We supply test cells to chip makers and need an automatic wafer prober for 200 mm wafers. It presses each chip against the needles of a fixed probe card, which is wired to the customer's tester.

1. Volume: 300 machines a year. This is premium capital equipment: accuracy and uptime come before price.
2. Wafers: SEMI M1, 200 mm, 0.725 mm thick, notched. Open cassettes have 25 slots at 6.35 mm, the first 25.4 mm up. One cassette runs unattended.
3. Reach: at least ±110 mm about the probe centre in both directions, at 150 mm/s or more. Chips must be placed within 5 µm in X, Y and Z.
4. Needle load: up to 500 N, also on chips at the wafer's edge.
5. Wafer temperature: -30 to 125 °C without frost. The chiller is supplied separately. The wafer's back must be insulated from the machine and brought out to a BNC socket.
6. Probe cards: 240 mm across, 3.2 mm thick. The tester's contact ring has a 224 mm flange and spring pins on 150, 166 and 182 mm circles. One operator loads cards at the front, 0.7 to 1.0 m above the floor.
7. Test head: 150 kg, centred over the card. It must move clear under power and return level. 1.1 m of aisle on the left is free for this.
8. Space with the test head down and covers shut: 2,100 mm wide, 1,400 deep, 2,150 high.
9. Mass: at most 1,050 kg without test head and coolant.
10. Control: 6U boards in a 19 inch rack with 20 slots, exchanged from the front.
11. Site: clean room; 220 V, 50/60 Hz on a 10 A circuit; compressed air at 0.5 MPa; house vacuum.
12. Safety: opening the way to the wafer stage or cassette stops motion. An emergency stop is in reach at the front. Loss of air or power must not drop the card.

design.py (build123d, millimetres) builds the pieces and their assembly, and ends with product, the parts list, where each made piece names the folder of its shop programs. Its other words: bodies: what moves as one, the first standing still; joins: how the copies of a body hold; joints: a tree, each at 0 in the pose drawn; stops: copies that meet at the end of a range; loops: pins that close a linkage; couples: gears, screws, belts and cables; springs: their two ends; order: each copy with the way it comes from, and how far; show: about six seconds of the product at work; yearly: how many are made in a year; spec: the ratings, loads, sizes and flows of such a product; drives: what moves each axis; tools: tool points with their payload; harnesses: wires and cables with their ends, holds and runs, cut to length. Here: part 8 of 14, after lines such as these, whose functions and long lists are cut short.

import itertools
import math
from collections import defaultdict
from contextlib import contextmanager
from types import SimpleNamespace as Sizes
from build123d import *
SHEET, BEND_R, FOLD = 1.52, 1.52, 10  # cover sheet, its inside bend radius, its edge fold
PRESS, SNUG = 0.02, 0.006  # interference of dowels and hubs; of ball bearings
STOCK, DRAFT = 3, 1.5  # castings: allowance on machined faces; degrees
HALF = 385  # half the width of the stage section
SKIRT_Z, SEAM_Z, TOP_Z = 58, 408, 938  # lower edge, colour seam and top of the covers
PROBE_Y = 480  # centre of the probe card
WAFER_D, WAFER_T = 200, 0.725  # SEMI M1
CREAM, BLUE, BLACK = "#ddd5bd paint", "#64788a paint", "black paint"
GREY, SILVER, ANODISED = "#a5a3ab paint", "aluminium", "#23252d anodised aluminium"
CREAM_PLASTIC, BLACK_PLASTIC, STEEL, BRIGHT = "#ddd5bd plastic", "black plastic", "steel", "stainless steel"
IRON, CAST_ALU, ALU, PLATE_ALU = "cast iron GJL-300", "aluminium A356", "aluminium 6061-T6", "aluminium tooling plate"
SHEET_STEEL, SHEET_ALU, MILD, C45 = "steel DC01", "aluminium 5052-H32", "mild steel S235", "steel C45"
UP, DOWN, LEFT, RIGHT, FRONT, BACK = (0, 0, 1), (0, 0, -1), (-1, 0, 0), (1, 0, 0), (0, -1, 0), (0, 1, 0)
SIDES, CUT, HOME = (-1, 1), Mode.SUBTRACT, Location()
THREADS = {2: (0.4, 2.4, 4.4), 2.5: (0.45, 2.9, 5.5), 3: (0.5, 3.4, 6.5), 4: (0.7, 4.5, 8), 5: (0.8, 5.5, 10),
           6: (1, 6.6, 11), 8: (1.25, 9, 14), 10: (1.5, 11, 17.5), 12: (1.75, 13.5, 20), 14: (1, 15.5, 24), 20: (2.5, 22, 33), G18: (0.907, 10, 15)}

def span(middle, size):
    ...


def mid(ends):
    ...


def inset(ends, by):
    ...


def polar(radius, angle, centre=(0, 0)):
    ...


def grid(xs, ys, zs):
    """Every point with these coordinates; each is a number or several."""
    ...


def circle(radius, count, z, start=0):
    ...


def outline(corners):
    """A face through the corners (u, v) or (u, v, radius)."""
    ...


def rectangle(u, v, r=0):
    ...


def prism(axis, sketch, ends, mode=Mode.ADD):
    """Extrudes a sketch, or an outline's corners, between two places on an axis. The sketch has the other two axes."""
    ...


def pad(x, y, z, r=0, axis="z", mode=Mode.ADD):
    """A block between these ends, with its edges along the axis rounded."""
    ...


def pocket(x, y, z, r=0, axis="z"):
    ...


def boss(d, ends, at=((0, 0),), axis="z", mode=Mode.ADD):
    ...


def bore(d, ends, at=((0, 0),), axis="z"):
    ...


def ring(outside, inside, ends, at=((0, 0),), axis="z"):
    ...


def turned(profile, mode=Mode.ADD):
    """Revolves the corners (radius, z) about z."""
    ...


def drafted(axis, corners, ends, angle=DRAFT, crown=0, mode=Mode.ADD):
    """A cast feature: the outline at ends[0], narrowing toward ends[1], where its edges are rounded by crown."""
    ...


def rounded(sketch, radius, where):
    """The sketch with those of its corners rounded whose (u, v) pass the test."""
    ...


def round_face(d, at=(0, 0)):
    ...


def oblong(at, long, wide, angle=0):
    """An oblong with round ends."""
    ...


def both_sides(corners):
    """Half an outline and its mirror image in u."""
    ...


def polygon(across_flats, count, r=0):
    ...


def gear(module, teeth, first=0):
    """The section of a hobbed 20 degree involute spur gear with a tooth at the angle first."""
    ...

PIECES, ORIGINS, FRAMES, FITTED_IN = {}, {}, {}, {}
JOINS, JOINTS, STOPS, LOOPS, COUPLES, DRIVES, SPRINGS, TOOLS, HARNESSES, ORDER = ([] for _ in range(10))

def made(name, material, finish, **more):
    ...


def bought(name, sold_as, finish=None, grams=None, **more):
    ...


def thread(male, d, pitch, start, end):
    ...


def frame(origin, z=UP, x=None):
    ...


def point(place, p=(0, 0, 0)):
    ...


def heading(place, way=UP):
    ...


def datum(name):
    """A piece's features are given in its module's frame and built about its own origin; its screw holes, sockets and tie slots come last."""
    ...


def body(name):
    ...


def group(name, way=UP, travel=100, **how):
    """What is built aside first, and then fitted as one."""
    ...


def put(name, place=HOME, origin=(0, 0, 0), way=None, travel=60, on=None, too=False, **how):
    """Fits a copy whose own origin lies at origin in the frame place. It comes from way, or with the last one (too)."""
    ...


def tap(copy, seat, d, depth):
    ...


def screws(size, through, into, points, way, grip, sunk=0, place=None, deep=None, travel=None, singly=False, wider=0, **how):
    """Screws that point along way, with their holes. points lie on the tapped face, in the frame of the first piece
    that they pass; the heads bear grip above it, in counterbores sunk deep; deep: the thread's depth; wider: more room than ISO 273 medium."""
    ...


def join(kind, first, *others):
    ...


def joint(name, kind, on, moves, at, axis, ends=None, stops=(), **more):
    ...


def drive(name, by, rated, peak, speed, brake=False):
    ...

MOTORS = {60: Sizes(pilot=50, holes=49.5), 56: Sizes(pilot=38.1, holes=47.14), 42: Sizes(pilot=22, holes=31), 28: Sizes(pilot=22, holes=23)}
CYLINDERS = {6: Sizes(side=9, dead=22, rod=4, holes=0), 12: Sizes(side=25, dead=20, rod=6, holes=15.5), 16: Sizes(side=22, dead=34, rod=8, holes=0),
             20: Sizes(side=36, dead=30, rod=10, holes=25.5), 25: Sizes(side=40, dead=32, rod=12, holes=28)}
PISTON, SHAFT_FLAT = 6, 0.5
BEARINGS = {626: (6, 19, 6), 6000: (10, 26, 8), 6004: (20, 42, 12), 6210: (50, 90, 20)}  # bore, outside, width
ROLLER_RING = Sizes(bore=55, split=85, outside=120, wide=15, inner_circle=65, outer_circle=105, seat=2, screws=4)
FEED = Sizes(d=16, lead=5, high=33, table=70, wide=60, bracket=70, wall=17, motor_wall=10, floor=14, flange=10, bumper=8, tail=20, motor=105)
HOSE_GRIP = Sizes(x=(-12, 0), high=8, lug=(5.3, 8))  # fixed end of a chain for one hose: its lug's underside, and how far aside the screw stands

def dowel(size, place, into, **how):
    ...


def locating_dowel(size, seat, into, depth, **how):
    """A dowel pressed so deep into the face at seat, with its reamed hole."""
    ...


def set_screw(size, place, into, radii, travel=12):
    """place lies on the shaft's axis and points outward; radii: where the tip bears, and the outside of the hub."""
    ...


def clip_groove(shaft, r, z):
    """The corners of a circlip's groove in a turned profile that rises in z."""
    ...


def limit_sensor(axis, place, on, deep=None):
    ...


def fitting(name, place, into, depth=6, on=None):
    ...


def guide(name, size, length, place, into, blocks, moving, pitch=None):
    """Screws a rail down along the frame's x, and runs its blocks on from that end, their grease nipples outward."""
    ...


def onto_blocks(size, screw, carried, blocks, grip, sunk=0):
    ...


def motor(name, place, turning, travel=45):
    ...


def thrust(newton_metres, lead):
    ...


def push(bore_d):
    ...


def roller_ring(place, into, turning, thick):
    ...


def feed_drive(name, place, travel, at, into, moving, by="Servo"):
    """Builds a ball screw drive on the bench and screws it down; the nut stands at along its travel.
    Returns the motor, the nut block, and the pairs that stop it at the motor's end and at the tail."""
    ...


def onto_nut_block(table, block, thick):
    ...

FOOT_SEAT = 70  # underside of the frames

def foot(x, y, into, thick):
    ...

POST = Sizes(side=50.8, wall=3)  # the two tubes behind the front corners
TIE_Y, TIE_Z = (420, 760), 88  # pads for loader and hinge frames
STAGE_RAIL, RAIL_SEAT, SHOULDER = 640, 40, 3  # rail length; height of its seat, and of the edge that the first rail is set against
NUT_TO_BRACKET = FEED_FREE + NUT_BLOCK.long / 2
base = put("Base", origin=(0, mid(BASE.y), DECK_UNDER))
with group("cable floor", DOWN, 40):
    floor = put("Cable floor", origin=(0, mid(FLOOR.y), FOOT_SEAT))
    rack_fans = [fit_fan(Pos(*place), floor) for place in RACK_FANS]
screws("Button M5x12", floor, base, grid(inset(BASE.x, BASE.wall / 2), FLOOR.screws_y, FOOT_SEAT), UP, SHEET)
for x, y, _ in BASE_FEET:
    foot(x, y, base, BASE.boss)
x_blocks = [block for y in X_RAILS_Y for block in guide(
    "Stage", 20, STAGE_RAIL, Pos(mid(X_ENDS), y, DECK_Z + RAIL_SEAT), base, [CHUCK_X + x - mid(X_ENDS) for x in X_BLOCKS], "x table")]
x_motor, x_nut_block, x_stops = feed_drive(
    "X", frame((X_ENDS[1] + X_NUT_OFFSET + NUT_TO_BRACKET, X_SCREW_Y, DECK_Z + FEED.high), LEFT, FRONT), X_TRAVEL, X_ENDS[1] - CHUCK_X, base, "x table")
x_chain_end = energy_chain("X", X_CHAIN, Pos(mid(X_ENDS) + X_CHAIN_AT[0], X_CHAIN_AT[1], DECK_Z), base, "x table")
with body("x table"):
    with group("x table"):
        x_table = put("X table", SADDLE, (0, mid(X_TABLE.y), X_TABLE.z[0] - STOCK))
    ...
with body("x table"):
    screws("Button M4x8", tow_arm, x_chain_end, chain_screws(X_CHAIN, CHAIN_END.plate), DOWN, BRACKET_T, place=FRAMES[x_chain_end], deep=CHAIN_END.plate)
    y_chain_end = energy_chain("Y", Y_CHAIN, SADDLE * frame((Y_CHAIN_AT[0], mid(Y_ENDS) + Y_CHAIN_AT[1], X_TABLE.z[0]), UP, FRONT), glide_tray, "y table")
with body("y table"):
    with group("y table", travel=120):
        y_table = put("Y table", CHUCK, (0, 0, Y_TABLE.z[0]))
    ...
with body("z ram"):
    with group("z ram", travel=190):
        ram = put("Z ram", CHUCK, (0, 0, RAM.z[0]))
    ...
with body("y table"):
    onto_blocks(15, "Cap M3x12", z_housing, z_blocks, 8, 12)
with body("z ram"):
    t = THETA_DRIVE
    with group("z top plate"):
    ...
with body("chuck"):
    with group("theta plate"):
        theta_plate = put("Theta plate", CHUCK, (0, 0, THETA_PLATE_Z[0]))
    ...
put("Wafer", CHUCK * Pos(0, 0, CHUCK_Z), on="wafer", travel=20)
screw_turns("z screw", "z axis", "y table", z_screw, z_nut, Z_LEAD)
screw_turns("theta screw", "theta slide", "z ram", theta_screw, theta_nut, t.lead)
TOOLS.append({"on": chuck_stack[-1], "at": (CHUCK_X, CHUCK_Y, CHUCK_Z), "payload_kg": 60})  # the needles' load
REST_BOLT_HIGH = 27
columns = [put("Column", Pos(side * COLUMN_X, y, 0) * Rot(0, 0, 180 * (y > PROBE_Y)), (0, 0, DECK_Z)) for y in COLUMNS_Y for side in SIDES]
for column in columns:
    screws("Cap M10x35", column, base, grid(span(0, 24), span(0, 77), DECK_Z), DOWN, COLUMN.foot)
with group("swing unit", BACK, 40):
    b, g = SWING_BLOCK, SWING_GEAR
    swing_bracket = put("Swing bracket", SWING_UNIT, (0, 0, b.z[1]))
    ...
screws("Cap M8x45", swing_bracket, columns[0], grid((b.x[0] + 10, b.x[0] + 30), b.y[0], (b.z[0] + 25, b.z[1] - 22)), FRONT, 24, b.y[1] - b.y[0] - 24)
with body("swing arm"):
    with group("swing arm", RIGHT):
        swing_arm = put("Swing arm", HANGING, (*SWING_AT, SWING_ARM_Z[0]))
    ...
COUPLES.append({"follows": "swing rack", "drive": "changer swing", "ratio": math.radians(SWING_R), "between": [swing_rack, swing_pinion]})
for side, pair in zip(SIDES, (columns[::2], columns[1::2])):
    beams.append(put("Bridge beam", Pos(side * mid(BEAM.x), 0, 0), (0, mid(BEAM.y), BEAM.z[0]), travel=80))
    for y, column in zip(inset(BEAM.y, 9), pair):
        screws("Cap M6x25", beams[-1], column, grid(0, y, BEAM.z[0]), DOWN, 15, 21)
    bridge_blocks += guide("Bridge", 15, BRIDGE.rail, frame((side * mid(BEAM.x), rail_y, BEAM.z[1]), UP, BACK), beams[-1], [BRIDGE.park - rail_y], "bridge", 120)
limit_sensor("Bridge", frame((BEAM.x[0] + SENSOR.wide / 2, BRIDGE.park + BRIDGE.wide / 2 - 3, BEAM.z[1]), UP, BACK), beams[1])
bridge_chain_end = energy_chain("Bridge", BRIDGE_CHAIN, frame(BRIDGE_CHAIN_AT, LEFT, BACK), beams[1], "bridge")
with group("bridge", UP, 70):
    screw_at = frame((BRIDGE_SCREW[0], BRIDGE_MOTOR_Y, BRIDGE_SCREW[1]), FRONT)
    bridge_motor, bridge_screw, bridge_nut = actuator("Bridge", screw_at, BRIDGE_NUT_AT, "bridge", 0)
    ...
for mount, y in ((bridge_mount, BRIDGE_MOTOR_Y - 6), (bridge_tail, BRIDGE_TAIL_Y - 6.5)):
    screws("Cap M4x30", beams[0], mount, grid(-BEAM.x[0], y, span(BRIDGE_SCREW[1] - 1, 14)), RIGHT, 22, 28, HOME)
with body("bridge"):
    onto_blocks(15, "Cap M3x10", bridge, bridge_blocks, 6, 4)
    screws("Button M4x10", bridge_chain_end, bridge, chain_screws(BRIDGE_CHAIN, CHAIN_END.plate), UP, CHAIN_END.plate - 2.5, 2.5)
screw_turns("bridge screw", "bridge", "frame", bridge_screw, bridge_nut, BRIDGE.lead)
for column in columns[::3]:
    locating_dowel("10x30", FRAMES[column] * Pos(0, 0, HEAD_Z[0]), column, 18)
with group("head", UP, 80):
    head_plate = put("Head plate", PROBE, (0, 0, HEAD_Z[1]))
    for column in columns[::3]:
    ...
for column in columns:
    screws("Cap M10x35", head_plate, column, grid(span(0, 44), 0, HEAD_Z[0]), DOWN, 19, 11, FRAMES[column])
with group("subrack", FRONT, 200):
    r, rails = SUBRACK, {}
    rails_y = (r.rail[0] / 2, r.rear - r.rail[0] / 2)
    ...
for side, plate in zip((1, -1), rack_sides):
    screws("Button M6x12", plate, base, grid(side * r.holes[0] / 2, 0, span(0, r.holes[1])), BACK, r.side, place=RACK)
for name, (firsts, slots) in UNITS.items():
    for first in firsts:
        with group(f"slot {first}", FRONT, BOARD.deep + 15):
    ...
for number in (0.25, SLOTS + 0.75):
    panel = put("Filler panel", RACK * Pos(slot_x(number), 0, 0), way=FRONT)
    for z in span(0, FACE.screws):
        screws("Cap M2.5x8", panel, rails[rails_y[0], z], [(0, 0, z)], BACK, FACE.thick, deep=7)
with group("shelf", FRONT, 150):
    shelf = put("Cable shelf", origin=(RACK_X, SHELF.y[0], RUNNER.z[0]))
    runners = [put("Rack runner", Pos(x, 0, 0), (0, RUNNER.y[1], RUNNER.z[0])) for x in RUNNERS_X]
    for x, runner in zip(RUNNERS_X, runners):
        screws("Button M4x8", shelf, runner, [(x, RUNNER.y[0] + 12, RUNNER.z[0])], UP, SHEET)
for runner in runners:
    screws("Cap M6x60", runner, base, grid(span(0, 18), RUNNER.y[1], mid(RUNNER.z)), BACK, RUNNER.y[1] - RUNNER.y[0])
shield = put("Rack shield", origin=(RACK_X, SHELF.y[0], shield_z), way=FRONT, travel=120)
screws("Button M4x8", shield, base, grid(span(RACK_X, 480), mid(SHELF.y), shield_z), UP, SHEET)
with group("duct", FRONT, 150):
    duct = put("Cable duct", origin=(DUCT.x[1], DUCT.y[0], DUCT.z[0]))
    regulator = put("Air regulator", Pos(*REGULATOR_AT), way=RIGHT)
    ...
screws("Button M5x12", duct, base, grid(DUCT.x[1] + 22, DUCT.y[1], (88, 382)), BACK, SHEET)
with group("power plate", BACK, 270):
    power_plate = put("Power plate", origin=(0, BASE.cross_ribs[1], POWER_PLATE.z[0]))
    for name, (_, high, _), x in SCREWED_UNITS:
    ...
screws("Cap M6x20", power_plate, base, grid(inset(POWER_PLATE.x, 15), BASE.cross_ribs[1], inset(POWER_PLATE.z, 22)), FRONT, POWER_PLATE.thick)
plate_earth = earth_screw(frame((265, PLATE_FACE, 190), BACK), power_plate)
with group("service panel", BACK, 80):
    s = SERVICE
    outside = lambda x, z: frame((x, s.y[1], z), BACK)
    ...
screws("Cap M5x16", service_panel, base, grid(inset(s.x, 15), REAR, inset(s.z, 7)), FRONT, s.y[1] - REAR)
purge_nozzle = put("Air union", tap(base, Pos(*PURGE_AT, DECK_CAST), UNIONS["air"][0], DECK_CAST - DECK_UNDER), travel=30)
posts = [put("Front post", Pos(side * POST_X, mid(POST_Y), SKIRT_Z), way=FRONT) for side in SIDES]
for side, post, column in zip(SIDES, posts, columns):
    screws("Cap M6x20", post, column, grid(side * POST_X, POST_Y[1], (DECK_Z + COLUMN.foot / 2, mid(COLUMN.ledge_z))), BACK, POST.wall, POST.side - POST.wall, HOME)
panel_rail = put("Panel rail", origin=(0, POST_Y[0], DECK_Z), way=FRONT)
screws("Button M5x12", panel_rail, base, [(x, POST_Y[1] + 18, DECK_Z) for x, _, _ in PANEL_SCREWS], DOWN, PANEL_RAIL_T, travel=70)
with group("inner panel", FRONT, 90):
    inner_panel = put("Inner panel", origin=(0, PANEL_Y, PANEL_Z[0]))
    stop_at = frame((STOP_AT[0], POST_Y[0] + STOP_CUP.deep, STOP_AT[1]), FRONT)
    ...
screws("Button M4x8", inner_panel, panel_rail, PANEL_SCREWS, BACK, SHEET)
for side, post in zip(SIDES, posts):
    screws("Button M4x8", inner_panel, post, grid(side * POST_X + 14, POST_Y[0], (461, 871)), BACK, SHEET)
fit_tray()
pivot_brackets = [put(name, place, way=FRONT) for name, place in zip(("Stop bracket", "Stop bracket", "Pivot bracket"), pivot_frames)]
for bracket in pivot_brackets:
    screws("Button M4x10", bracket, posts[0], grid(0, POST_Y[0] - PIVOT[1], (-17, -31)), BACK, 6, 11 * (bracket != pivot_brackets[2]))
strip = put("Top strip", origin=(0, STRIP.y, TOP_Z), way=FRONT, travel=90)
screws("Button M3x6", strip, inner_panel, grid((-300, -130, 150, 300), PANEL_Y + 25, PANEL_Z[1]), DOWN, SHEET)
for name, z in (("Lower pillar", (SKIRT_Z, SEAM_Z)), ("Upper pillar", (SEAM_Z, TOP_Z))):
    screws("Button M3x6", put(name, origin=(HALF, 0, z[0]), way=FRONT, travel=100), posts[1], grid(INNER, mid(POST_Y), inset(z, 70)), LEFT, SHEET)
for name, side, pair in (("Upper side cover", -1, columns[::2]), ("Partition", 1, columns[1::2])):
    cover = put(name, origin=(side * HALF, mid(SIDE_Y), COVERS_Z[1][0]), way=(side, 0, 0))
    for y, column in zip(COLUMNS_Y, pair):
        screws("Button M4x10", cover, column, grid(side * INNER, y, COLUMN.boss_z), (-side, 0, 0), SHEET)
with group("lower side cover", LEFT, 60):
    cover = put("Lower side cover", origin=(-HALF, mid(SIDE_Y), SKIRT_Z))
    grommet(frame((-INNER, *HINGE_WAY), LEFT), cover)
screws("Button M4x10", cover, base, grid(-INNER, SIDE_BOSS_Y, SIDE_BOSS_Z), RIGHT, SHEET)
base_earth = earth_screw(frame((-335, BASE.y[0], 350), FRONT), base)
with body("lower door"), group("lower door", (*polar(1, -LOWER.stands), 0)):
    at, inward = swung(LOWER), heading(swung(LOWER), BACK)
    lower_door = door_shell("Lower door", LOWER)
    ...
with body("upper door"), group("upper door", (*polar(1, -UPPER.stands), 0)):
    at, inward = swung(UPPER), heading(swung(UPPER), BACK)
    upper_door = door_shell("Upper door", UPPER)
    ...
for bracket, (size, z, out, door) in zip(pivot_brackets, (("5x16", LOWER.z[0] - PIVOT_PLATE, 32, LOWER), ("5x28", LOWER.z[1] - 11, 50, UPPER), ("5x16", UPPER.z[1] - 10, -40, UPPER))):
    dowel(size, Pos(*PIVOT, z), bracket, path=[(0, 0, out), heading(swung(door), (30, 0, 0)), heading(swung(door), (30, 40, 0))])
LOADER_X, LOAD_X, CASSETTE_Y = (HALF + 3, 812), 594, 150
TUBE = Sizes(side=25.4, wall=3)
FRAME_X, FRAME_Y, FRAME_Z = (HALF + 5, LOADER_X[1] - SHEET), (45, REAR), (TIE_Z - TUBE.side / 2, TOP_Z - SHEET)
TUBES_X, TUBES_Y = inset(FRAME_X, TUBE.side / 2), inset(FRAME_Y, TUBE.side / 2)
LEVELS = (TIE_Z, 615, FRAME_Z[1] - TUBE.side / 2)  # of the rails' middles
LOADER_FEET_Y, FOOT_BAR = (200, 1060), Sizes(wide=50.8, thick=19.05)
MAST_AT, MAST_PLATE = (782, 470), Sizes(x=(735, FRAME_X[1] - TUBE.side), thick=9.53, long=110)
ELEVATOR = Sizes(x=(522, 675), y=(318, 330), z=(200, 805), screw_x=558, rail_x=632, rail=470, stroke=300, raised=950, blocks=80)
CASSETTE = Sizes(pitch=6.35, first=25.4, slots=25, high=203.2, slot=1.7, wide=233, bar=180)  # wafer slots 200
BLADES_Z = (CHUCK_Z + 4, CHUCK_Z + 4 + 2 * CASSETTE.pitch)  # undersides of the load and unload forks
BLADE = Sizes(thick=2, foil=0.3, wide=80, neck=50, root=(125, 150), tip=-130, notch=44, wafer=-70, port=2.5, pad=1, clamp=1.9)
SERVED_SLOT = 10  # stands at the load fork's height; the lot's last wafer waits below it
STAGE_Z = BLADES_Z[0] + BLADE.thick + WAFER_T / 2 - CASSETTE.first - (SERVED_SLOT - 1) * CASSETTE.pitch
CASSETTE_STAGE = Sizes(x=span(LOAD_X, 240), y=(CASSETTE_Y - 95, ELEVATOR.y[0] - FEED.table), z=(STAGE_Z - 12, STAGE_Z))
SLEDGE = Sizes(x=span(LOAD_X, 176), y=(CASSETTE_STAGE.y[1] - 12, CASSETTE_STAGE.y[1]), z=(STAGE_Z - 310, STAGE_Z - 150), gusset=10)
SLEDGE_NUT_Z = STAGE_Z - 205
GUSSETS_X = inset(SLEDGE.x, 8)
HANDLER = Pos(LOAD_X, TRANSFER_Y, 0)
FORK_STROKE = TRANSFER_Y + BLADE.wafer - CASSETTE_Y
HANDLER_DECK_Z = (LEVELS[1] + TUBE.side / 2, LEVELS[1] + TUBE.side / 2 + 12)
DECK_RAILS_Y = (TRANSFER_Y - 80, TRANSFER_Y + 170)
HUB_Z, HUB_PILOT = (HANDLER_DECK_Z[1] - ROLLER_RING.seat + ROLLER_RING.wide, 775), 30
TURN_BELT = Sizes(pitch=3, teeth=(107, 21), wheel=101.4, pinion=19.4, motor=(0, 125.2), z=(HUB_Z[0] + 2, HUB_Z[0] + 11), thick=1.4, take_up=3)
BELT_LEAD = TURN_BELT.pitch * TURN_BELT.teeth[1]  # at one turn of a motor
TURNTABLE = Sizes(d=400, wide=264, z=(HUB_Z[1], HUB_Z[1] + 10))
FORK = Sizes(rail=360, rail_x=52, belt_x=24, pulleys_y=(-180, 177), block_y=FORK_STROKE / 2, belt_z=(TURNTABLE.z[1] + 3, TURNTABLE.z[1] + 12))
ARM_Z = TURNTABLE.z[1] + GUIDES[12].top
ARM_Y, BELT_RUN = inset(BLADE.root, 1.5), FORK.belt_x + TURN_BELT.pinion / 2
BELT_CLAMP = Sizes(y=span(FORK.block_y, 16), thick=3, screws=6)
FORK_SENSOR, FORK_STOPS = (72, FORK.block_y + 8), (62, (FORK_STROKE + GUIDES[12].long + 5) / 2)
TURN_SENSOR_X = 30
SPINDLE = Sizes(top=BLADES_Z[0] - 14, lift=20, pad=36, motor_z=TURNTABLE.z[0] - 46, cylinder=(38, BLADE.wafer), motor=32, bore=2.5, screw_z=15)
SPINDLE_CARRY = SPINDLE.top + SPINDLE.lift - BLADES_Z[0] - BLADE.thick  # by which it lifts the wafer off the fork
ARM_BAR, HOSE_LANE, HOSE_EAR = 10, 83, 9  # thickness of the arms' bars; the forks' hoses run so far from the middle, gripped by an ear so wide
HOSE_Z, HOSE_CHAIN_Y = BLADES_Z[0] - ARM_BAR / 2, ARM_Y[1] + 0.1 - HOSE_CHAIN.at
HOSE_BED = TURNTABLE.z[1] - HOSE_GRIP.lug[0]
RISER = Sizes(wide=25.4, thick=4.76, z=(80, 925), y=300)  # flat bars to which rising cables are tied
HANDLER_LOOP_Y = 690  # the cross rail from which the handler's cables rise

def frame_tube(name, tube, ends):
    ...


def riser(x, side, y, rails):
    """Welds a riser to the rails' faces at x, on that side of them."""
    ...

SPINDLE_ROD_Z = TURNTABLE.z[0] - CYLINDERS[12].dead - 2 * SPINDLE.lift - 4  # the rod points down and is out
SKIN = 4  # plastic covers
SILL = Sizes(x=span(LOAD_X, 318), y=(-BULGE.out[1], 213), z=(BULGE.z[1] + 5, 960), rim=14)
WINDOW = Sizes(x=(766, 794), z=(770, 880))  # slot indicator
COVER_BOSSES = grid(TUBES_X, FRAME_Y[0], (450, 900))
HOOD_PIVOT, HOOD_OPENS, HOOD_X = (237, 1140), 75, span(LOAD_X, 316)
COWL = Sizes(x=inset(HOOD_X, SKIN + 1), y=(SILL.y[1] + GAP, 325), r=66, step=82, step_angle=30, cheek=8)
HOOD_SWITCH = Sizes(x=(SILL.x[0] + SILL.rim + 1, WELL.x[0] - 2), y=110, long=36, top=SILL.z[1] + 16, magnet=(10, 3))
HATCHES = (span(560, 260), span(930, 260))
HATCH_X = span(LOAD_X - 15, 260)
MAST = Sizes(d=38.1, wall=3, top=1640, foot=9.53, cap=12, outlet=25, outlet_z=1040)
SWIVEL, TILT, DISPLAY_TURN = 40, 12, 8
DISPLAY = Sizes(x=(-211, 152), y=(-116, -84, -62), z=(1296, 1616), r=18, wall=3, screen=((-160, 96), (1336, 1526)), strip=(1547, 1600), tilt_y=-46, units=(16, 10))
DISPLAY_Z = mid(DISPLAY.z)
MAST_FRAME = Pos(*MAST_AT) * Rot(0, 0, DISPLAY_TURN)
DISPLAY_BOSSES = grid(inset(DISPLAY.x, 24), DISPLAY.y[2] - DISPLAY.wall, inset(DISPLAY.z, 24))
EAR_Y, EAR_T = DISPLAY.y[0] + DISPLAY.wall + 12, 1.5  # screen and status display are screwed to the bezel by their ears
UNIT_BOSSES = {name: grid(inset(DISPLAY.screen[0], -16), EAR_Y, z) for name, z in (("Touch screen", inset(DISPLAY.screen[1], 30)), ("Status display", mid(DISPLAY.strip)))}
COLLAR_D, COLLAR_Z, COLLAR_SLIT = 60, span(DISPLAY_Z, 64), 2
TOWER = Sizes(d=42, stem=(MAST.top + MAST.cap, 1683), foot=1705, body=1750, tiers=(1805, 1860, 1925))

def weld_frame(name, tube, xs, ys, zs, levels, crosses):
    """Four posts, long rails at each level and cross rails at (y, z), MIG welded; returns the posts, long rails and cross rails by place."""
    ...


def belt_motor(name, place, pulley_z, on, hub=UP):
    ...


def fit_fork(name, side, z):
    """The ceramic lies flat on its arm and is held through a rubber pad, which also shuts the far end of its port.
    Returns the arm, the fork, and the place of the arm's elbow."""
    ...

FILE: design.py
with group("loader", RIGHT):
    e, column_y = ELEVATOR, ELEVATOR.y[1] + TUBE.side / 2
    loader_posts, loader_longs, loader_cross = weld_frame("Loader", TUBE, FRAME_X, FRAME_Y, FRAME_Z, LEVELS, [
        (TUBES_Y[0], LEVELS[0]), (TUBES_Y[0], SEAM_Z), (column_y, LEVELS[0]), (column_y, LEVELS[1]), *((y, LEVELS[1]) for y in DECK_RAILS_Y),
        (HANDLER_LOOP_Y, LEVELS[0]), (TUBES_Y[1], LEVELS[0]), (TUBES_Y[1], LEVELS[2])])
    loader_risers = [riser(x - side * TUBE.side / 2, -side, RISER.y, [loader_longs[x, z] for z in LEVELS]) for side, x in zip(SIDES, TUBES_X)]
    foot_bars = [join("weld", put("Loader foot bar", Pos(mid(FRAME_X), y, FOOT_SEAT), way=DOWN), *(loader_longs[x, LEVELS[0]] for x in TUBES_X)) for y in LOADER_FEET_Y]
    mast_plate = join("weld", put("Mast plate", origin=(*MAST_AT, FRAME_Z[1])), loader_longs[TUBES_X[1], LEVELS[2]])
    for y, bar in zip(LOADER_FEET_Y, foot_bars):
        foot(mid(FRAME_X) + 135, y, bar, FOOT_BAR.thick)
    with group("elevator", UP, 900):
        elevator = put("Elevator column", origin=(mid(e.x), e.y[1], FRAME_Z[0]))
        rail_z = e.z[1] - e.rail / 2
        rail_seat = put("Elevator rail seat", origin=(e.rail_x, e.y[0], rail_z), way=FRONT)
        screws("Cap M6x20", elevator, rail_seat, grid(e.rail_x, e.y[0], [rail_z + k * 180 for k in (-1, 0, 1)]), FRONT, 5.5, 6.5)
        elevator_blocks = guide("Elevator", 20, e.rail, frame((e.rail_x, e.y[0] - RAIL_SEAT, rail_z), FRONT, UP), rail_seat, [z - rail_z for z in span(mid(SLEDGE.z), e.blocks)], "cassette stage")
        lowered = STAGE_Z - (e.raised - e.stroke)
        elevator_motor, elevator_nut, elevator_stops = feed_drive(
            "Elevator", frame((e.screw_x, e.y[0] - FEED.high, SLEDGE_NUT_Z - lowered - NUT_TO_BRACKET), UP, LEFT), e.stroke, lowered, elevator, "cassette stage", "Elevator")
        with body("cassette stage"):
            with group("sledge", FRONT):
                sledge = put("Elevator sledge", origin=(LOAD_X, SLEDGE.y[1], mid(SLEDGE.z)))
                gussets = [put("Stage gusset", Pos(x, 0, 0), (0, SLEDGE.y[0], CASSETTE_STAGE.z[0]), FRONT) for x in GUSSETS_X]
                cassette_stage = put("Cassette stage", origin=(LOAD_X, CASSETTE_Y, STAGE_Z))
                for x, gusset in zip(GUSSETS_X, gussets):
                    screws("Cap M5x16", sledge, gusset, grid(x, SLEDGE.y[0], inset(SLEDGE.z, 15)), FRONT, 6, 6)
                    screws("Cap M5x16", cassette_stage, gusset, grid(x, (SLEDGE.y[0] - 20, SLEDGE.y[0] - 130), CASSETTE_STAGE.z[0]), DOWN, 6, 6)
            onto_blocks(20, "Cap M6x20", sledge, elevator_blocks, 12)
            onto_nut_block(sledge, elevator_nut, 12)
        limit_sensor("Turntable", frame((LOAD_X + TURN_SENSOR_X, e.y[1], mid(TURNTABLE.z)), BACK, DOWN), elevator)
    for z in LEVELS[:2]:
        screws("Button M6x12", loader_cross[column_y, z], elevator, grid((e.x[0] + 72, e.x[1] - 12), e.y[1], z), FRONT, TUBE.wall, TUBE.side - TUBE.wall, HOME)
    with group("handler", UP, 340):
        deck = put("Handler deck", HANDLER, (0, 0, HANDLER_DECK_Z[0]))
        turn_ring = roller_ring(HANDLER * Pos(0, 0, HUB_Z[0] - ROLLER_RING.wide), deck, "turntable", 12)
        turn_motor, turn_pinion = belt_motor("turn pulley", HANDLER * Pos(*TURN_BELT.motor, HANDLER_DECK_Z[0]), TURN_BELT.z[1], "frame", DOWN)
        turn_wheel = put("Turntable pulley", HANDLER, (0, 0, HUB_Z[0]), on="turntable")
        turn_belt = put("Turntable belt", HANDLER * Pos(0, 0, TURN_BELT.z[0]), in_place="wound")
        with body("turntable"):
            with group("turntable"):
                hub = put("Turntable hub", HANDLER, (0, 0, HUB_Z[1]))
                turntable = put("Turntable", HANDLER, (0, 0, TURNTABLE.z[0]))
                screws("Cap M4x16", turntable, hub, [(*polar(20, a), HUB_Z[1]) for a in (70, 110, 250, 290)], DOWN, 6, 4)
                with group("prealigner", DOWN):
                    s = SPINDLE
                    lift_at = HANDLER * frame((*s.cylinder, TURNTABLE.z[0] - CYLINDERS[12].dead - s.lift), DOWN)
                    spindle_cylinder = [put("Spindle cylinder", lift_at), put("Spindle rod", lift_at * Pos(0, 0, s.lift), on="spindle carrier", too=True)]
                    with body("spindle carrier"):
                        spindle_at = HANDLER * Pos(0, BLADE.wafer, s.motor_z)
                        carrier = put("Spindle carrier", HANDLER, (0, BLADE.wafer, s.motor_z), DOWN)
                        screws("Cap M3x12", carrier, spindle_cylinder[1], [(*s.cylinder, SPINDLE_ROD_Z)], UP, 6)
                        spindle_motor = motor("Spindle", spindle_at, "spindle")
                        screws("Cap M2.5x8", carrier, spindle_motor[0], circle(MOTORS[28].holes / math.sqrt(2), 2, 0, 45), DOWN, 5, place=spindle_at)
                        spindle_elbow = fitting("Air elbow", spindle_at * frame((0, 0, -s.motor), DOWN, LEFT), spindle_motor[0])
                screws("Cap M4x12", turntable, spindle_cylinder[0], [(*polar(CYLINDERS[12].holes / math.sqrt(2), a, s.cylinder), TURNTABLE.z[0]) for a in (45, 225)], DOWN, 5, 5)
                with body("spindle"):
                    set_screw("M3x4", spindle_at * frame((0, 0, s.screw_z), RIGHT), put("Spindle", spindle_at, travel=90), (2.5 - SHAFT_FLAT, 7))
                edge_sensor = put("Edge sensor", HANDLER, (-WAFER_D / 2, BLADE.wafer, TURNTABLE.z[1]))
                screws("Cap M4x16", turntable, edge_sensor, grid(span(-WAFER_D / 2 - 10, 24), BLADE.wafer, TURNTABLE.z[1]), UP, 10)
                ports, forks = [], []
                for side, name, z in zip(SIDES, ("load", "unload"), BLADES_Z):
                    fork_name, belt_x = f"{name} fork", side * FORK.belt_x
                    fork_motor, pulley = belt_motor(f"{name} pulley", HANDLER * Pos(belt_x, FORK.pulleys_y[1], TURNTABLE.z[0]), FORK.belt_z[0], "turntable")
                    idler_at = HANDLER * Pos(belt_x, FORK.pulleys_y[0], FORK.belt_z[0])
                    _, idler = put("Idler stud", idler_at), put("Idler", idler_at, on=f"{name} idler", too=True)
                    tap(turntable, HANDLER * Pos(belt_x, FORK.pulleys_y[0], TURNTABLE.z[1]), 5, 10)
                    fork_belt = put("Fork belt", idler_at, in_place="wound")
                    blocks = guide("Fork", 12, FORK.rail, HANDLER * frame((side * FORK.rail_x, 0, TURNTABLE.z[1]), UP, BACK), turntable, [FORK.block_y], fork_name, 100)
                    ends = [locating_dowel("5x16", HANDLER * Pos(side * FORK_STOPS[0], way * FORK_STOPS[1], TURNTABLE.z[1]), turntable, 9) for way in (1, -1)]
                    limit_sensor(name, HANDLER * frame((side * FORK_SENSOR[0], FORK_SENSOR[1], TURNTABLE.z[1]), UP, FRONT), turntable, 10)
                    with body(fork_name):
                        with group(fork_name):
                            arm, fork, port = fit_fork(name, side, z)
                        onto_blocks(12, "Cap M3x10", arm, blocks, 7)
                        clamp = put("Belt clamp", HANDLER * Pos(side * BELT_RUN, FORK.block_y, 0) * Rot(0, 0, 90 - 90 * side), (0, 0, ARM_Z), travel=30)
                        screws("Button M3x10", clamp, arm, grid(TURN_BELT.thick, span(0, BELT_CLAMP.screws), ARM_Z + 3.5), RIGHT, BELT_CLAMP.thick + TURN_BELT.thick)
                    hose_chain = put("Hose chain", HANDLER * frame((side * HOSE_LANE, HOSE_CHAIN_Y, HOSE_BED), UP, BACK), path=[(0, 0, 5.5), (0, 230, 0) if side > 0 else (-60, 0, 0)])
                    screws("Cap M2x10", hose_chain, turntable, [(mid(HOSE_GRIP.x), -HOSE_GRIP.lug[1], HOSE_GRIP.lug[0])], DOWN, HOSE_GRIP.high - HOSE_GRIP.lug[0], deep=10)
                    ports.append((port, arm, fork_name))
                    forks.append(Sizes(name=name, motor=fork_motor[0], arm=arm, chain=hose_chain))
                    joint(fork_name, "slide", "turntable", fork_name, point(FRAMES[blocks[0]]), FRONT, [0, FORK_STROKE], [[blocks[0], end] for end in ends], after={"next wafer": 0})
                    joint(f"{name} idler", "hinge", "turntable", f"{name} idler", point(idler_at), UP)
                    COUPLES.append({"follows": f"{name} pulley", "drive": fork_name, "ratio": -side * 360 / BELT_LEAD, "between": [pulley, arm], "belt": fork_belt})
                    COUPLES.append({"follows": f"{name} idler", "drive": f"{name} pulley", "between": [idler, pulley], "belt": fork_belt})
                    drive(fork_name, fork_motor, *(torque * 1000 * math.tau / BELT_LEAD for torque in (0.25, 0.36)), 400)
                    TOOLS.append({"on": fork, "at": point(HANDLER, (0, BLADE.wafer, z + BLADE.thick)), "payload_kg": 0.06})
                fork_elbows = [fitting("Air elbow", port, arm, on=fork_name) for port, arm, fork_name in ports]
            screws("Cap M5x30", [hub, turn_wheel], turn_ring, circle(ROLLER_RING.inner_circle / 2, 4, HUB_Z[0], 45), DOWN, 20, deep=ROLLER_RING.wide, singly=True)
    for y in DECK_RAILS_Y:
        screws("Cap M5x16", deck, loader_cross[y, LEVELS[1]], grid(span(LOAD_X, 200), y, HANDLER_DECK_Z[0]), DOWN, 12, place=HOME)
    for x, side in zip(TUBES_X, SIDES):
        sensor = put("Mapping sensor", Pos(x - side * TUBE.side / 2, CASSETTE_Y + 80, LEVELS[2]) * Rot(0, 0, 90 + 90 * side), way=(-side, 0, 0), travel=20)
        screws("Cap M3x20", sensor, loader_longs[x, LEVELS[2]], grid(0, span(0, 10), 0), LEFT, 12)
    lower_front = put("Loader lower front", origin=(mid(LOADER_X), 0, SKIRT_Z), way=FRONT)
    with group("loader front", FRONT):
        loader_front = put("Loader front", origin=(LOAD_X, 0, SEAM_Z))
        join("glue", put("Slot indicator", origin=(mid(WINDOW.x), 0, mid(WINDOW.z)), way=FRONT), loader_front)
    for place in COVER_BOSSES:
        screws("Cap M4x12", loader_posts[TUBES_X[place[0] > LOAD_X], TUBES_Y[0]], loader_front, [place], FRONT, TUBE.wall, TUBE.side - TUBE.wall, HOME)
    for x in TUBES_X:
        screws("Cap M3x30", loader_posts[x, TUBES_Y[0]], lower_front, grid(x, FRAME_Y[0], (130, 350)), FRONT, TUBE.side, place=HOME)
screws("Cap M8x45", loader_longs[TUBES_X[0], LEVELS[0]], base, grid(FRAME_X[0], TIE_Y, TIE_Z), LEFT, TUBE.side, place=HOME)
joint("elevator axis", "slide", "frame", "cassette stage", (e.rail_x, SLEDGE.y[1], mid(SLEDGE.z)), UP, [-lowered, e.stroke - lowered], elevator_stops)
drive("elevator axis", elevator_motor, thrust(0.7, FEED.lead), thrust(1.1, FEED.lead), 60, brake=True)
TOOLS.append({"on": cassette_stage, "at": (LOAD_X, CASSETTE_Y, STAGE_Z), "payload_kg": 2.5})
joint("turntable", "hinge", "frame", "turntable", point(HANDLER, (0, 0, HUB_Z[0] - ROLLER_RING.wide / 2)), DOWN, [0, 90])
COUPLES.append({"follows": "turn pulley", "drive": "turntable", "between": [turn_pinion, turn_wheel], "belt": turn_belt})
drive("turntable", turn_motor, *(torque * TURN_BELT.teeth[0] / TURN_BELT.teeth[1] for torque in (0.25, 0.36)), 120)
next_wafer = put("Wafer", HANDLER * Pos(0, BLADE.wafer, BLADES_Z[0] + BLADE.thick), on="next wafer", path=[(0, -260, 0), (0, 0, 150)])
joint("next wafer", "slide", "load fork", "next wafer", point(FRAMES[next_wafer]), UP, [0, SPINDLE_CARRY], loose=True)
joint("spindle lift", "slide", "turntable", "spindle carrier", point(lift_at), UP, [0, SPINDLE.lift], [spindle_cylinder] * 2, after={"next wafer": SPINDLE_CARRY})
drive("spindle lift", spindle_cylinder, push(12) - push(6), push(12) - push(6), 40)
joint("spindle", "hinge", "spindle carrier", "spindle", point(spindle_at), UP)
drive("spindle", spindle_motor, 0.04, 0.06, 360)

with body("cassette stage"):
    with group("cassette", UP, 260):
        cassette = put("Cassette", Pos(LOAD_X, CASSETTE_Y, STAGE_Z))
        z = STAGE_Z + CASSETTE.first + (SERVED_SLOT - 3) * CASSETTE.pitch - CASSETTE.slot / 2
        join("rests", put("Wafer", Pos(LOAD_X, CASSETTE_Y, z), way=BACK, travel=160), cassette)
    join("rests", cassette, cassette_stage)
loader_top = put("Loader top", origin=(LOAD_X, mid(FRAME_Y), TOP_Z))
for x in TUBES_X:
    screws("Button M4x8", loader_top, loader_longs[x, LEVELS[2]], grid(x, (130, 1090), FRAME_Z[1]), DOWN, SHEET)
for y in HATCHES:
    screws("Button M3x6", put("Hatch", Pos(mid(HATCH_X), mid(y), TOP_Z)), loader_top, grid(inset(HATCH_X, 9), mid(y), TOP_Z), DOWN, SHEET, place=HOME)
hood_switch = put("Hood switch", origin=(mid(HOOD_SWITCH.x), HOOD_SWITCH.y, TOP_Z))
screws("Button M3x6", hood_switch, loader_top, grid(mid(HOOD_SWITCH.x), span(HOOD_SWITCH.y, HOOD_SWITCH.long - 10), TOP_Z), DOWN, 4)
sill = put("Hood sill", origin=(LOAD_X, 0, TOP_Z), travel=100)
screws("Cap M3x20", sill, loader_top, grid(inset(SILL.x, SILL.rim / 2), (70, 190), TOP_Z), DOWN, 17, 5, wider=0.5)
with group("cowl"):
    cowl, hood_hinges = put("Hood cowl", origin=(LOAD_X, COWL.y[1], TOP_Z)), []
    for side, x in zip(SIDES, inset(COWL.x, COWL.cheek)):
        at = frame((x, *HOOD_PIVOT), (side, 0, 0))
        hood_hinges.append([put("Hood hinge", at, way=(-side, 0, 0)), put("Hood hinge shaft", at, on="hood", too=True)])
        screws("Button M3x10", hood_hinges[-1][0], cowl, circle(17, 2, 0, 90), UP, 3)
screws("Button M3x6", cowl, loader_top, grid(inset(COWL.x, 30), COWL.y[1] - 28, TOP_Z), DOWN, SKIN)
with body("hood"):
    with group("hood", FRONT, 330):
        hood = put("Hood", origin=(LOAD_X, *HOOD_PIVOT))
        hood_sides = [join("glue", put("Hood side", Pos(x, 0, 0), (0, *HOOD_PIVOT), (side, 0, 0)), hood) for side, x in zip(SIDES, inset(HOOD_X, SKIN / 2))]
        join("glue", put("Hood magnet", frame((HOOD_X[0] + SKIN, HOOD_SWITCH.y, HOOD_SWITCH.top - 7), RIGHT)), hood_sides[0])
    for hood_side, (_, shaft) in zip(hood_sides, hood_hinges):
        screws("Cap M2.5x8", hood_side, shaft, circle(7, 2, COWL.cheek + 1), DOWN, SKIN, place=FRAMES[shaft], deep=4.5)
joint("hood", "hinge", "frame", "hood", (COWL.x[0], *HOOD_PIVOT), LEFT, [0, HOOD_OPENS], [[hood, sill], [hood, cowl]], holds_by=hood_hinges[0])
with group("mast"):
    mast_foot = put("Mast foot", Pos(*MAST_AT, TOP_Z))
    mast = put("Mast", MAST_FRAME, (0, 0, TOP_Z + MAST.foot))
    join("weld", mast, mast_foot, put("Mast cap", Pos(*MAST_AT, MAST.top)))  # TIG
screws("Cap M6x20", [mast_foot, loader_top], mast_plate, grid((-33, -6), span(0, 76), -SHEET), DOWN, MAST.foot + SHEET)
with group("display", UP, 380):
    d, tilt_at = DISPLAY, MAST_FRAME * Pos(0, DISPLAY.tilt_y, DISPLAY_Z)
    forward, backward = heading(MAST_FRAME, FRONT), heading(MAST_FRAME, BACK)
    with body("swivel"):
        collar = put("Swivel collar", MAST_FRAME, (0, 0, DISPLAY_Z))
        screws("Cap M5x20", collar, collar, grid(COLLAR_SLIT / 2, COLLAR_D / 2 + 7, span(DISPLAY_Z, 24)), RIGHT, 10, 4, deep=12)
        tilt_hinge = [put("Tilt hinge", tilt_at, way=forward), put("Tilt hinge leaf", tilt_at, on="display", too=True)]
        screws("Button M4x10", tilt_hinge[0], collar, grid(span(0, 29), -COLLAR_D / 2 - d.tilt_y, span(0, 52)), BACK, 4)
    with body("display"):
        display_back = put("Display back", MAST_FRAME, (mid(d.x), d.y[2], DISPLAY_Z), forward)
        screws("Button M4x8", display_back, tilt_hinge[1], grid(span(0, 64), d.y[2], span(DISPLAY_Z, 26)), BACK, d.wall, deep=4)
        with group("bezel", forward):
            bezel = put("Display bezel", MAST_FRAME, (mid(d.x), d.y[0], DISPLAY_Z))
            for name, z in (("Touch screen", d.screen[1]), ("Status display", d.strip)):
                screws("Button M3x10", put(name, MAST_FRAME, (mid(d.screen[0]), d.y[0], mid(z)), backward), bezel, UNIT_BOSSES[name], FRONT, EAR_T)
        screws("Button M4x16", display_back, bezel, DISPLAY_BOSSES, FRONT, d.wall)
swivel_pin = dowel("5x16", MAST_FRAME * frame((COLLAR_D / 2 - 16, 0, DISPLAY_Z), RIGHT), mast)
tower_z = (*TOWER.stem, TOWER.foot, TOWER.body, *TOWER.tiers)
for k, name in enumerate(("Tower stem", "Tower foot", "Tower body", "Green lamp", "Amber lamp", "Red lamp")):
    put(name, Pos(*MAST_AT, tower_z[k]), too=k > 0)
joint("display swivel", "hinge", "frame", "swivel", (*MAST_AT, DISPLAY_Z), UP, [-SWIVEL, SWIVEL], [[collar, swivel_pin]] * 2, holds_by=[collar, mast])
joint("display tilt", "hinge", "swivel", "display", point(tilt_at), heading(MAST_FRAME, RIGHT), [-TILT, TILT], [tilt_hinge] * 2, holds_by=tilt_hinge)


# ======================================================================== test head hinge
CABINET = Sizes(x=(-845, -HALF - 3.4), y=(45, 985), top=962, cap=17)
HINGE_X, HINGE_Y = (CABINET.x[0] + SHEET, -HALF - 5), (CABINET.y[0] + 25, CABINET.y[1] - SHEET)
HINGE_TOP_Z = (CABINET.top - SHEET - 15.88, CABINET.top - SHEET)
HINGE_Z = (TIE_Z - POST.side / 2, HINGE_TOP_Z[0])
HINGE_LEVELS, HINGE_TUBES_X, HINGE_TUBES_Y = (inset(ends, POST.side / 2) for ends in (HINGE_Z, HINGE_X, HINGE_Y))
HINGE_FEET_Y, HINGE_FOOT_X, HINGE_RISERS_Y = (300, 860), -125, (170, 660)
MOTOR_BOX = Sizes(x=(55, 115), y=span(0, 90), z=(-340, -250))  # terminal box on the hinge motor
AXLE, AXLE_D, FLIP = (-705, 1015), BEARINGS[6210][0], 180
GEAR_BORE, SHRINK, ARM_SHRINK = 48, 0.04, 0.07  # gears and arms are shrunk on; each arm's seat alone holds 1,600 N m
ARM_T, ARMS_Y = 25.4, span(PROBE_Y, 660)  # outer faces of the arms
BETWEEN_ARMS = inset(ARMS_Y, ARM_T)
ARM = Sizes(x=(-537, -493), back=-545, shoulder=1227, top=1331, under=975, over=1046, hub=96, tie_z=1309, slot=(1271, 1325), hook_z=1238,
            screws_x=(-534, -506), screws_z=(1055, 1102, 1149, 1196))
TIE_BAR_D, HOOK_T = 22.225, 12.7
ARM_MID_X = mid(ARM.x)
CROSS_BEAM = Sizes(x=(ARM.x[1] - 50.8, ARM.x[1]), z=span(1125, 177.8))
SADDLE_Y, SADDLE_SCREW_Z = span(BETWEEN_ARMS[0] + 31, 32), 1182  # the tester's cables bend over the saddle, and are strapped to the hooks
SADDLE_NOSE = 2 * AXLE[0] - CABINET.x[0] + 3  # saddle and hooks end where they clear the cabinet's side when the hinge is open
ROLL_PLATE_X, YOKE_X, YOKE_Z = (-482, -466), (-464, -445), (1025, 1233)
# The yoke rolls on a pin to set the test head level with the ring. Six screws in the roll plate's slots clamp it.
ROLL = Sizes(at=(ROLL_PLATE_X[1], PROBE_Y, mid(YOKE_Z)), angle=2, pin=10, screws=list(itertools.product(span(0, 620), (0, -84, 84))))
HEAD_BEAM = Sizes(x=(YOKE_X[1], 366), z=(1097, 1200), thick=19.05, slots_x=(-275, -14, 247), slots_z=(1164, 1178),
                  screws=[(-402, 1190), (-422, 1175), (-402, 1149), (-422, 1123), (-402, 1108)])
BEAM_BLOCK = Sizes(x=(YOKE_X[1], -390), z=(990, HEAD_BEAM.z[1]), thick=38.1)
YOKE_END = Sizes(x=span(346.5, HEAD_BEAM.thick), y=inset(ARMS_Y, HEAD_BEAM.thick), z=(975, HEAD_BEAM.z[1] - 10), leg=95)
LEGS_Y = [span(y, YOKE_END.leg) for y in (YOKE_END.y[0] + YOKE_END.leg / 2, PROBE_Y, YOKE_END.y[1] - YOKE_END.leg / 2)]
REST = Sizes(x=(334, 365), deep=24, z=(1044, HEAD_BEAM.z[0]), foot_x=355, screws_x=342.5, screws_z=(1061, 1081), engaged=22)  # the block on each leg
REST_PAD = Sizes(d=50, thick=4, spigot=12, long=10, back=6)  # back: its middle lies behind the foot's
STAND = Sizes(wide=186, thick=38.1, y=(ARMS_Y[0] - 8 - 38.1, ARMS_Y[1] + 8), floor=HINGE_TOP_Z[1] - AXLE[1], foot=25, high=58, screws=160, dowels=(-42, 56))
# Head and arms weigh on the axle with 1,480 N m: 14.8 kN at the teeth, 17 kN on the rear bearing, which bears 23 kN.
GEARS = Sizes(module=5, teeth=(40, 34), y=(ARMS_Y[1] + 52, ARMS_Y[1] + 107))  # axle, motor
GEAR_MOTOR_Z = AXLE[1] - GEARS.module * sum(GEARS.teeth) / 2
GEAR_CASE = Sizes(r=112, wall=3, y=(GEARS.y[0] - 5.5, GEARS.y[1] + 12), ear=20, way=190)
GEAR_PLATE = Sizes(x=span(AXLE[0], 170), y=(GEARS.y[0] - 2 - 25.4, GEARS.y[0] - 2), z=(GEAR_MOTOR_Z - 100, HINGE_TOP_Z[0]), dowels=144)
AXLE_Y = (STAND.y[0] + 4, GEARS.y[1] + 6)
AXLE_SEATS = (AXLE_D + 0.01, AXLE_D + ARM_SHRINK, GEAR_BORE + SHRINK)  # ground: bearings, arms, gear

KEY = Sizes(wide=14, high=9, sunk=5.5, in_hub=3.8, corner=0.5)  # DIN 6885
KEYS = [(ARMS_Y[0] + ARM_T / 2, AXLE_D, 25), (ARMS_Y[1] - ARM_T / 2, AXLE_D, 25), (mid(GEARS.y), GEAR_BORE, 50)]  # place, shaft, length
HUMP = Sizes(foot=(-843, -548), top=(-758, -652), high=1083, shoulder=990, y=(STAND.y[0] - 9, ARMS_Y[0] - 3))
OPEN_STOPS, STOP_SEAT = grid(AXLE[0] - 80, inset(ARMS_Y, ARM_T / 2), 2 * AXLE[1] - ARM.over - REST_BOLT_HIGH), 24  # the open arms lie on two bolts
HINGE_SENSORS = (((68, ARM.under + 0.5), RIGHT), ((-54, 2 * AXLE[1] - ARM.over + 1), DOWN))  # beside the axle, height; way of the lead
UPPER_TIE_Z = 931  # the hinge frame is also screwed to the head plate's edge
GUARD = Sizes(x=(-843, -400), y=(CABINET.y[0] + 3, HUMP.y[0] - 3), top=1011, wall=3)
JOG_BUTTONS_X = (-600, -555)
HINGE_MOTOR = "cycloidal gear motor 200 V 400 W, 1003 to 1, with brake, 1500 N m"
HINGE_TORQUE = 1500 * GEARS.teeth[0] / GEARS.teeth[1] * 0.975


@made("Hinge post", MILD, BLACK)
def make_hinge_post():
    return frame_tube("Hinge post", POST, HINGE_Z)


@made("Hinge long rail", MILD, BLACK)
def make_hinge_long_rail():
    return frame_tube("Hinge long rail", POST, inset(HINGE_Y, POST.side))


@made("Hinge cross rail", MILD, BLACK)
def make_hinge_cross_rail():
    return frame_tube("Hinge cross rail", POST, inset(HINGE_X, POST.side))


@made("Hinge foot bar", MILD, BLACK)
def make_hinge_foot_bar():
    with BuildPart() as p, datum("Hinge foot bar"):
        pad(span(0, HINGE_X[1] - HINGE_X[0] - 2 * POST.side), span(0, FOOT_BAR.wide), (0, FOOT_BAR.thick))
    return p.part


def gear_way(z):
    pocket(span(AXLE[0], GEAR_CASE.way), inset(GEARS.y, -2), z, 6)


@made("Hinge top plate", MILD, BLACK)
def make_hinge_top_plate():
    with BuildPart() as p, datum("Hinge top plate"):
        pad(inset(HINGE_X, 2), (HUMP.y[0] - 8, HINGE_Y[1] - 2), HINGE_TOP_Z)
        gear_way(HINGE_TOP_Z)
        pocket(inset(HINGE_X, 80), inset(ARMS_Y, 60), HINGE_TOP_Z, 30)
    return p.part


@made("Gear plate", MILD, BLACK)
def make_gear_plate():
    g = GEAR_PLATE
    with BuildPart() as p, datum("Gear plate"):
        pad(g.x, g.y, g.z)
        bore(110, g.y, [(AXLE[0], GEAR_MOTOR_Z)], "y")
    return p.part


@bought("Hinge motor", HINGE_MOTOR, "grey paint", 38000)
def make_hinge_motor():
    with BuildPart() as p, datum("Hinge motor"):
        turned([(25.1, 5), (54.95, 5), (54.95, 0), (100, 0), (100, -130), (80, -140), (80, -220), (66, -225), (66, -420, 10), (0, -420), (0, -30), (25.1, -30)])
        pad(MOTOR_BOX.x, MOTOR_BOX.y, MOTOR_BOX.z, 8, "x")
    return p.part


@bought("Hinge motor shaft", HINGE_MOTOR, STEEL, 1700)
def make_hinge_motor_shaft():
    reach = GEARS.y[1] - GEAR_PLATE.y[0]
    with BuildPart() as p:
        boss(AXLE_D, (-29.9, GEARS.y[0] - GEAR_PLATE.y[0]))
        boss(GEAR_BORE + SHRINK, (0, reach))
        pad((0, GEAR_BORE / 2 + KEY.high - KEY.sunk), span(0, KEY.wide), (reach - 50, reach))  # its key
    return p.part


def spur_gear(teeth, first):
    z = (0, GEARS.y[1] - GEARS.y[0])
    with BuildPart() as p:
        prism("z", gear(GEARS.module, teeth, first), z)
        bore(GEAR_BORE, z)
        pocket((0, GEAR_BORE / 2 + KEY.in_hub), span(0, KEY.wide), z, KEY.corner)
    return p.part


@made("Axle gear", "alloy steel 42CrMo4", "blackened steel")
def make_axle_gear():
    return spur_gear(GEARS.teeth[0], 90)


@made("Motor gear", "alloy steel 42CrMo4", "blackened steel")
def make_motor_gear():
    return spur_gear(GEARS.teeth[1], 90 + 180 / GEARS.teeth[1])


def axle_stand_casting():
    """It parts at the face toward the arm."""
    s, more, eye = STAND, STOCK + 1, BEARINGS[6210][1] - 8
    foot_top = s.floor + s.foot + more
    flank = [(s.wide / 2, s.floor - more, 2), (s.wide / 2, foot_top, 2), (s.high + 12, foot_top, 6), (s.high, foot_top + 20, 6), (s.high, s.high, s.high)]
    with BuildPart() as p:
        for far in (STOCK, -s.thick - STOCK):
            drafted("y", both_sides(flank), (0, far))
        drafted("y", rectangle(span(0, eye), span(0, eye), eye / 2), (-s.thick - STOCK, STOCK), 2, mode=CUT)
    return p.part


@made("Axle stand", IRON, BLACK)
def make_axle_stand():
    s, (_, seat, wide), casting = STAND, BEARINGS[6210], axle_stand_casting()
    machined = [(s.wide, s.floor), (s.wide, s.floor + s.foot), (s.high + 3, s.floor + s.foot, 7), (s.high + 3, s.wide)]  # the sole and the screws' seats
    with BuildPart() as p, datum("Axle stand"):  # y = 0 is the face toward the arm
        add(casting)
        prism("y", both_sides(machined), (-s.thick, 0), Mode.INTERSECT)
        bore(seat - PRESS, (-wide, 0), axis="y")
    return p.part


@made("Hinge axle", "alloy steel 42CrMo4", STEEL)
def make_hinge_axle():
    journal, arm, wheel = (d / 2 for d in AXLE_SEATS)
    (start, end), (a, b), (front, rear) = AXLE_Y, BETWEEN_ARMS, ARMS_Y
    with BuildPart() as p, datum("Hinge axle"):
        turned([(0, start), (journal - 1, start), (journal, start + 2), (journal, front - 2), (arm, front), (arm, a), (28, a), (28, b), (arm, b), (arm, rear), (journal, rear + 2),
                (journal, GEARS.y[0]), (wheel, GEARS.y[0]), *clip_groove(GEAR_BORE, wheel, GEARS.y[1]), (wheel, end - 1), (wheel - 1, end), (0, end)])
        for z, d, long in KEYS:
            prism("x", oblong((0, z), long, KEY.wide, 90), (d / 2 - KEY.sunk, d), CUT)
    return p.part


@made("Axle spacer", MILD, "blackened steel")
def make_axle_spacer():
    with BuildPart() as p:
        ring(58, AXLE_D + 0.2, (0, 8))
    return p.part


@made("Hinge arm", "structural steel S355", GREY)
def make_hinge_arm():
    a, y = ARM, span(0, ARM_T)
    crank = outline([(AXLE[0], a.under), (a.x[1], a.under, 30), (a.x[1], a.top), (a.x[0], a.top), (a.x[0], a.shoulder + 6, 8),
                     (a.back, a.shoulder - 2, 4), (a.back, a.over, 55), (AXLE[0], a.over)])
    with BuildPart() as p, datum("Hinge arm"):
        prism("y", rounded(crank + round_face(a.hub, AXLE), 10, lambda u, v: AXLE[0] + 10 < u < AXLE[0] + 45), y)
        bore(AXLE_D, y, [AXLE], "y")
        pocket((AXLE[0], AXLE[0] + AXLE_D / 2 + KEY.in_hub), y, span(AXLE[1], KEY.wide), KEY.corner, "y")
        prism("y", oblong((ARM_MID_X, mid(a.slot)), a.slot[1] - a.slot[0], THREADS[12][1], 90), y, CUT)  # the tie bar is set to the cables' height
    return p.part


@made("Cross beam", ALU, GREY)
def make_cross_beam():
    with BuildPart() as p, datum("Cross beam"):
        pad(CROSS_BEAM.x, BETWEEN_ARMS, CROSS_BEAM.z)
    return p.part


@made("Tie bar", "stainless steel 303", BRIGHT)
def make_tie_bar():
    with BuildPart() as p, datum("Tie bar"):
        boss(TIE_BAR_D, (0, BETWEEN_ARMS[1] - BETWEEN_ARMS[0]))
    return p.part


@made("Strap hook", MILD, "#d9d8d2 paint")
def make_strap_hook():
    seat, right = CROSS_BEAM.z[1], ARM.x[1] - 3
    with BuildPart() as p, datum("Strap hook"):  # it stands on the cross beam, which keeps it from turning
        prism("y", [(ARM.x[0], seat), (right, seat), (right, 1266, 8), (-552, 1266, 10), (SADDLE_NOSE, 1250, 10), (SADDLE_NOSE, 1222, 3),
                    (SADDLE_NOSE + 10, 1222, 3), (SADDLE_NOSE + 10, 1236, 4), (ARM.x[0], 1236, 4)], span(0, HOOK_T))
    return p.part


@made("Cable saddle", ALU, "#6f80bd paint")
def make_cable_saddle():
    back = CROSS_BEAM.x[0]
    with BuildPart() as p, datum("Cable saddle"):
        prism("y", [(back, 1138), (back - 11, 1138, 4), (SADDLE_NOSE, 1160, 40), (SADDLE_NOSE, 1209, 40), (back - 11, 1231, 4), (back, 1231)], SADDLE_Y)
    return p.part


@made("Roll plate", PLATE_ALU, GREY)
def make_roll_plate():
    _, y0, z0 = ROLL.at
    with BuildPart() as p, datum("Roll plate"):
        pad(ROLL_PLATE_X, inset(ARMS_Y, 8), YOKE_Z)
        pad((CROSS_BEAM.x[1], ROLL_PLATE_X[0]), span(PROBE_Y, 540), inset(CROSS_BEAM.z, 4), 10, "x")
        bore(ROLL.pin + 0.03, (CROSS_BEAM.x[1], ROLL_PLATE_X[1]), [(y0, z0)], "x")
        for y, z in ROLL.screws:  # the middle slots' ends are the stops
            long = 10 + 2 * math.hypot(y, z) * math.sin(math.radians(ROLL.angle)) + bool(z)
            prism("x", oblong((y0 + y, z0 + z), long, THREADS[10][1], 90 + math.degrees(math.atan2(z, y))), ROLL_PLATE_X, CUT)
    return p.part


@bought("Roll screw", "hexagon flange screw DIN 6921 M10 x 35", "blackened steel", 36, threads=[thread(True, 10, 1.5, (0, 0, 0), (0, 0, -35))])
def make_roll_screw():
    with BuildPart() as p:
        turned([(0, -35), (4.4, -35), (5, -34.4), (5, 0), (11, 0), (11, 1.5), (7, 3.5), (0, 3.5)])
        prism("z", polygon(15, 6), (1, 9.5))
    return p.part


@made("Yoke plate", PLATE_ALU, GREY)
def make_yoke_plate():
    with BuildPart() as p, datum("Yoke plate"):
        pad(YOKE_X, inset(ARMS_Y, 4), YOKE_Z)
        pad((ROLL_PLATE_X[1], YOKE_X[0]), inset(ARMS_Y, 10), inset(YOKE_Z, 4), 6, "x")
    return p.part


@made("Beam block", MILD, GREY)
def make_beam_block():
    b = BEAM_BLOCK
    with BuildPart() as p, datum("Beam block"):
        prism("y", [(b.x[0], b.z[1]), (b.x[0], YOKE_Z[0]), (b.x[0] + 14, b.z[0]), (b.x[1], b.z[0]), (b.x[1], b.z[1])], span(0, b.thick))
    return p.part
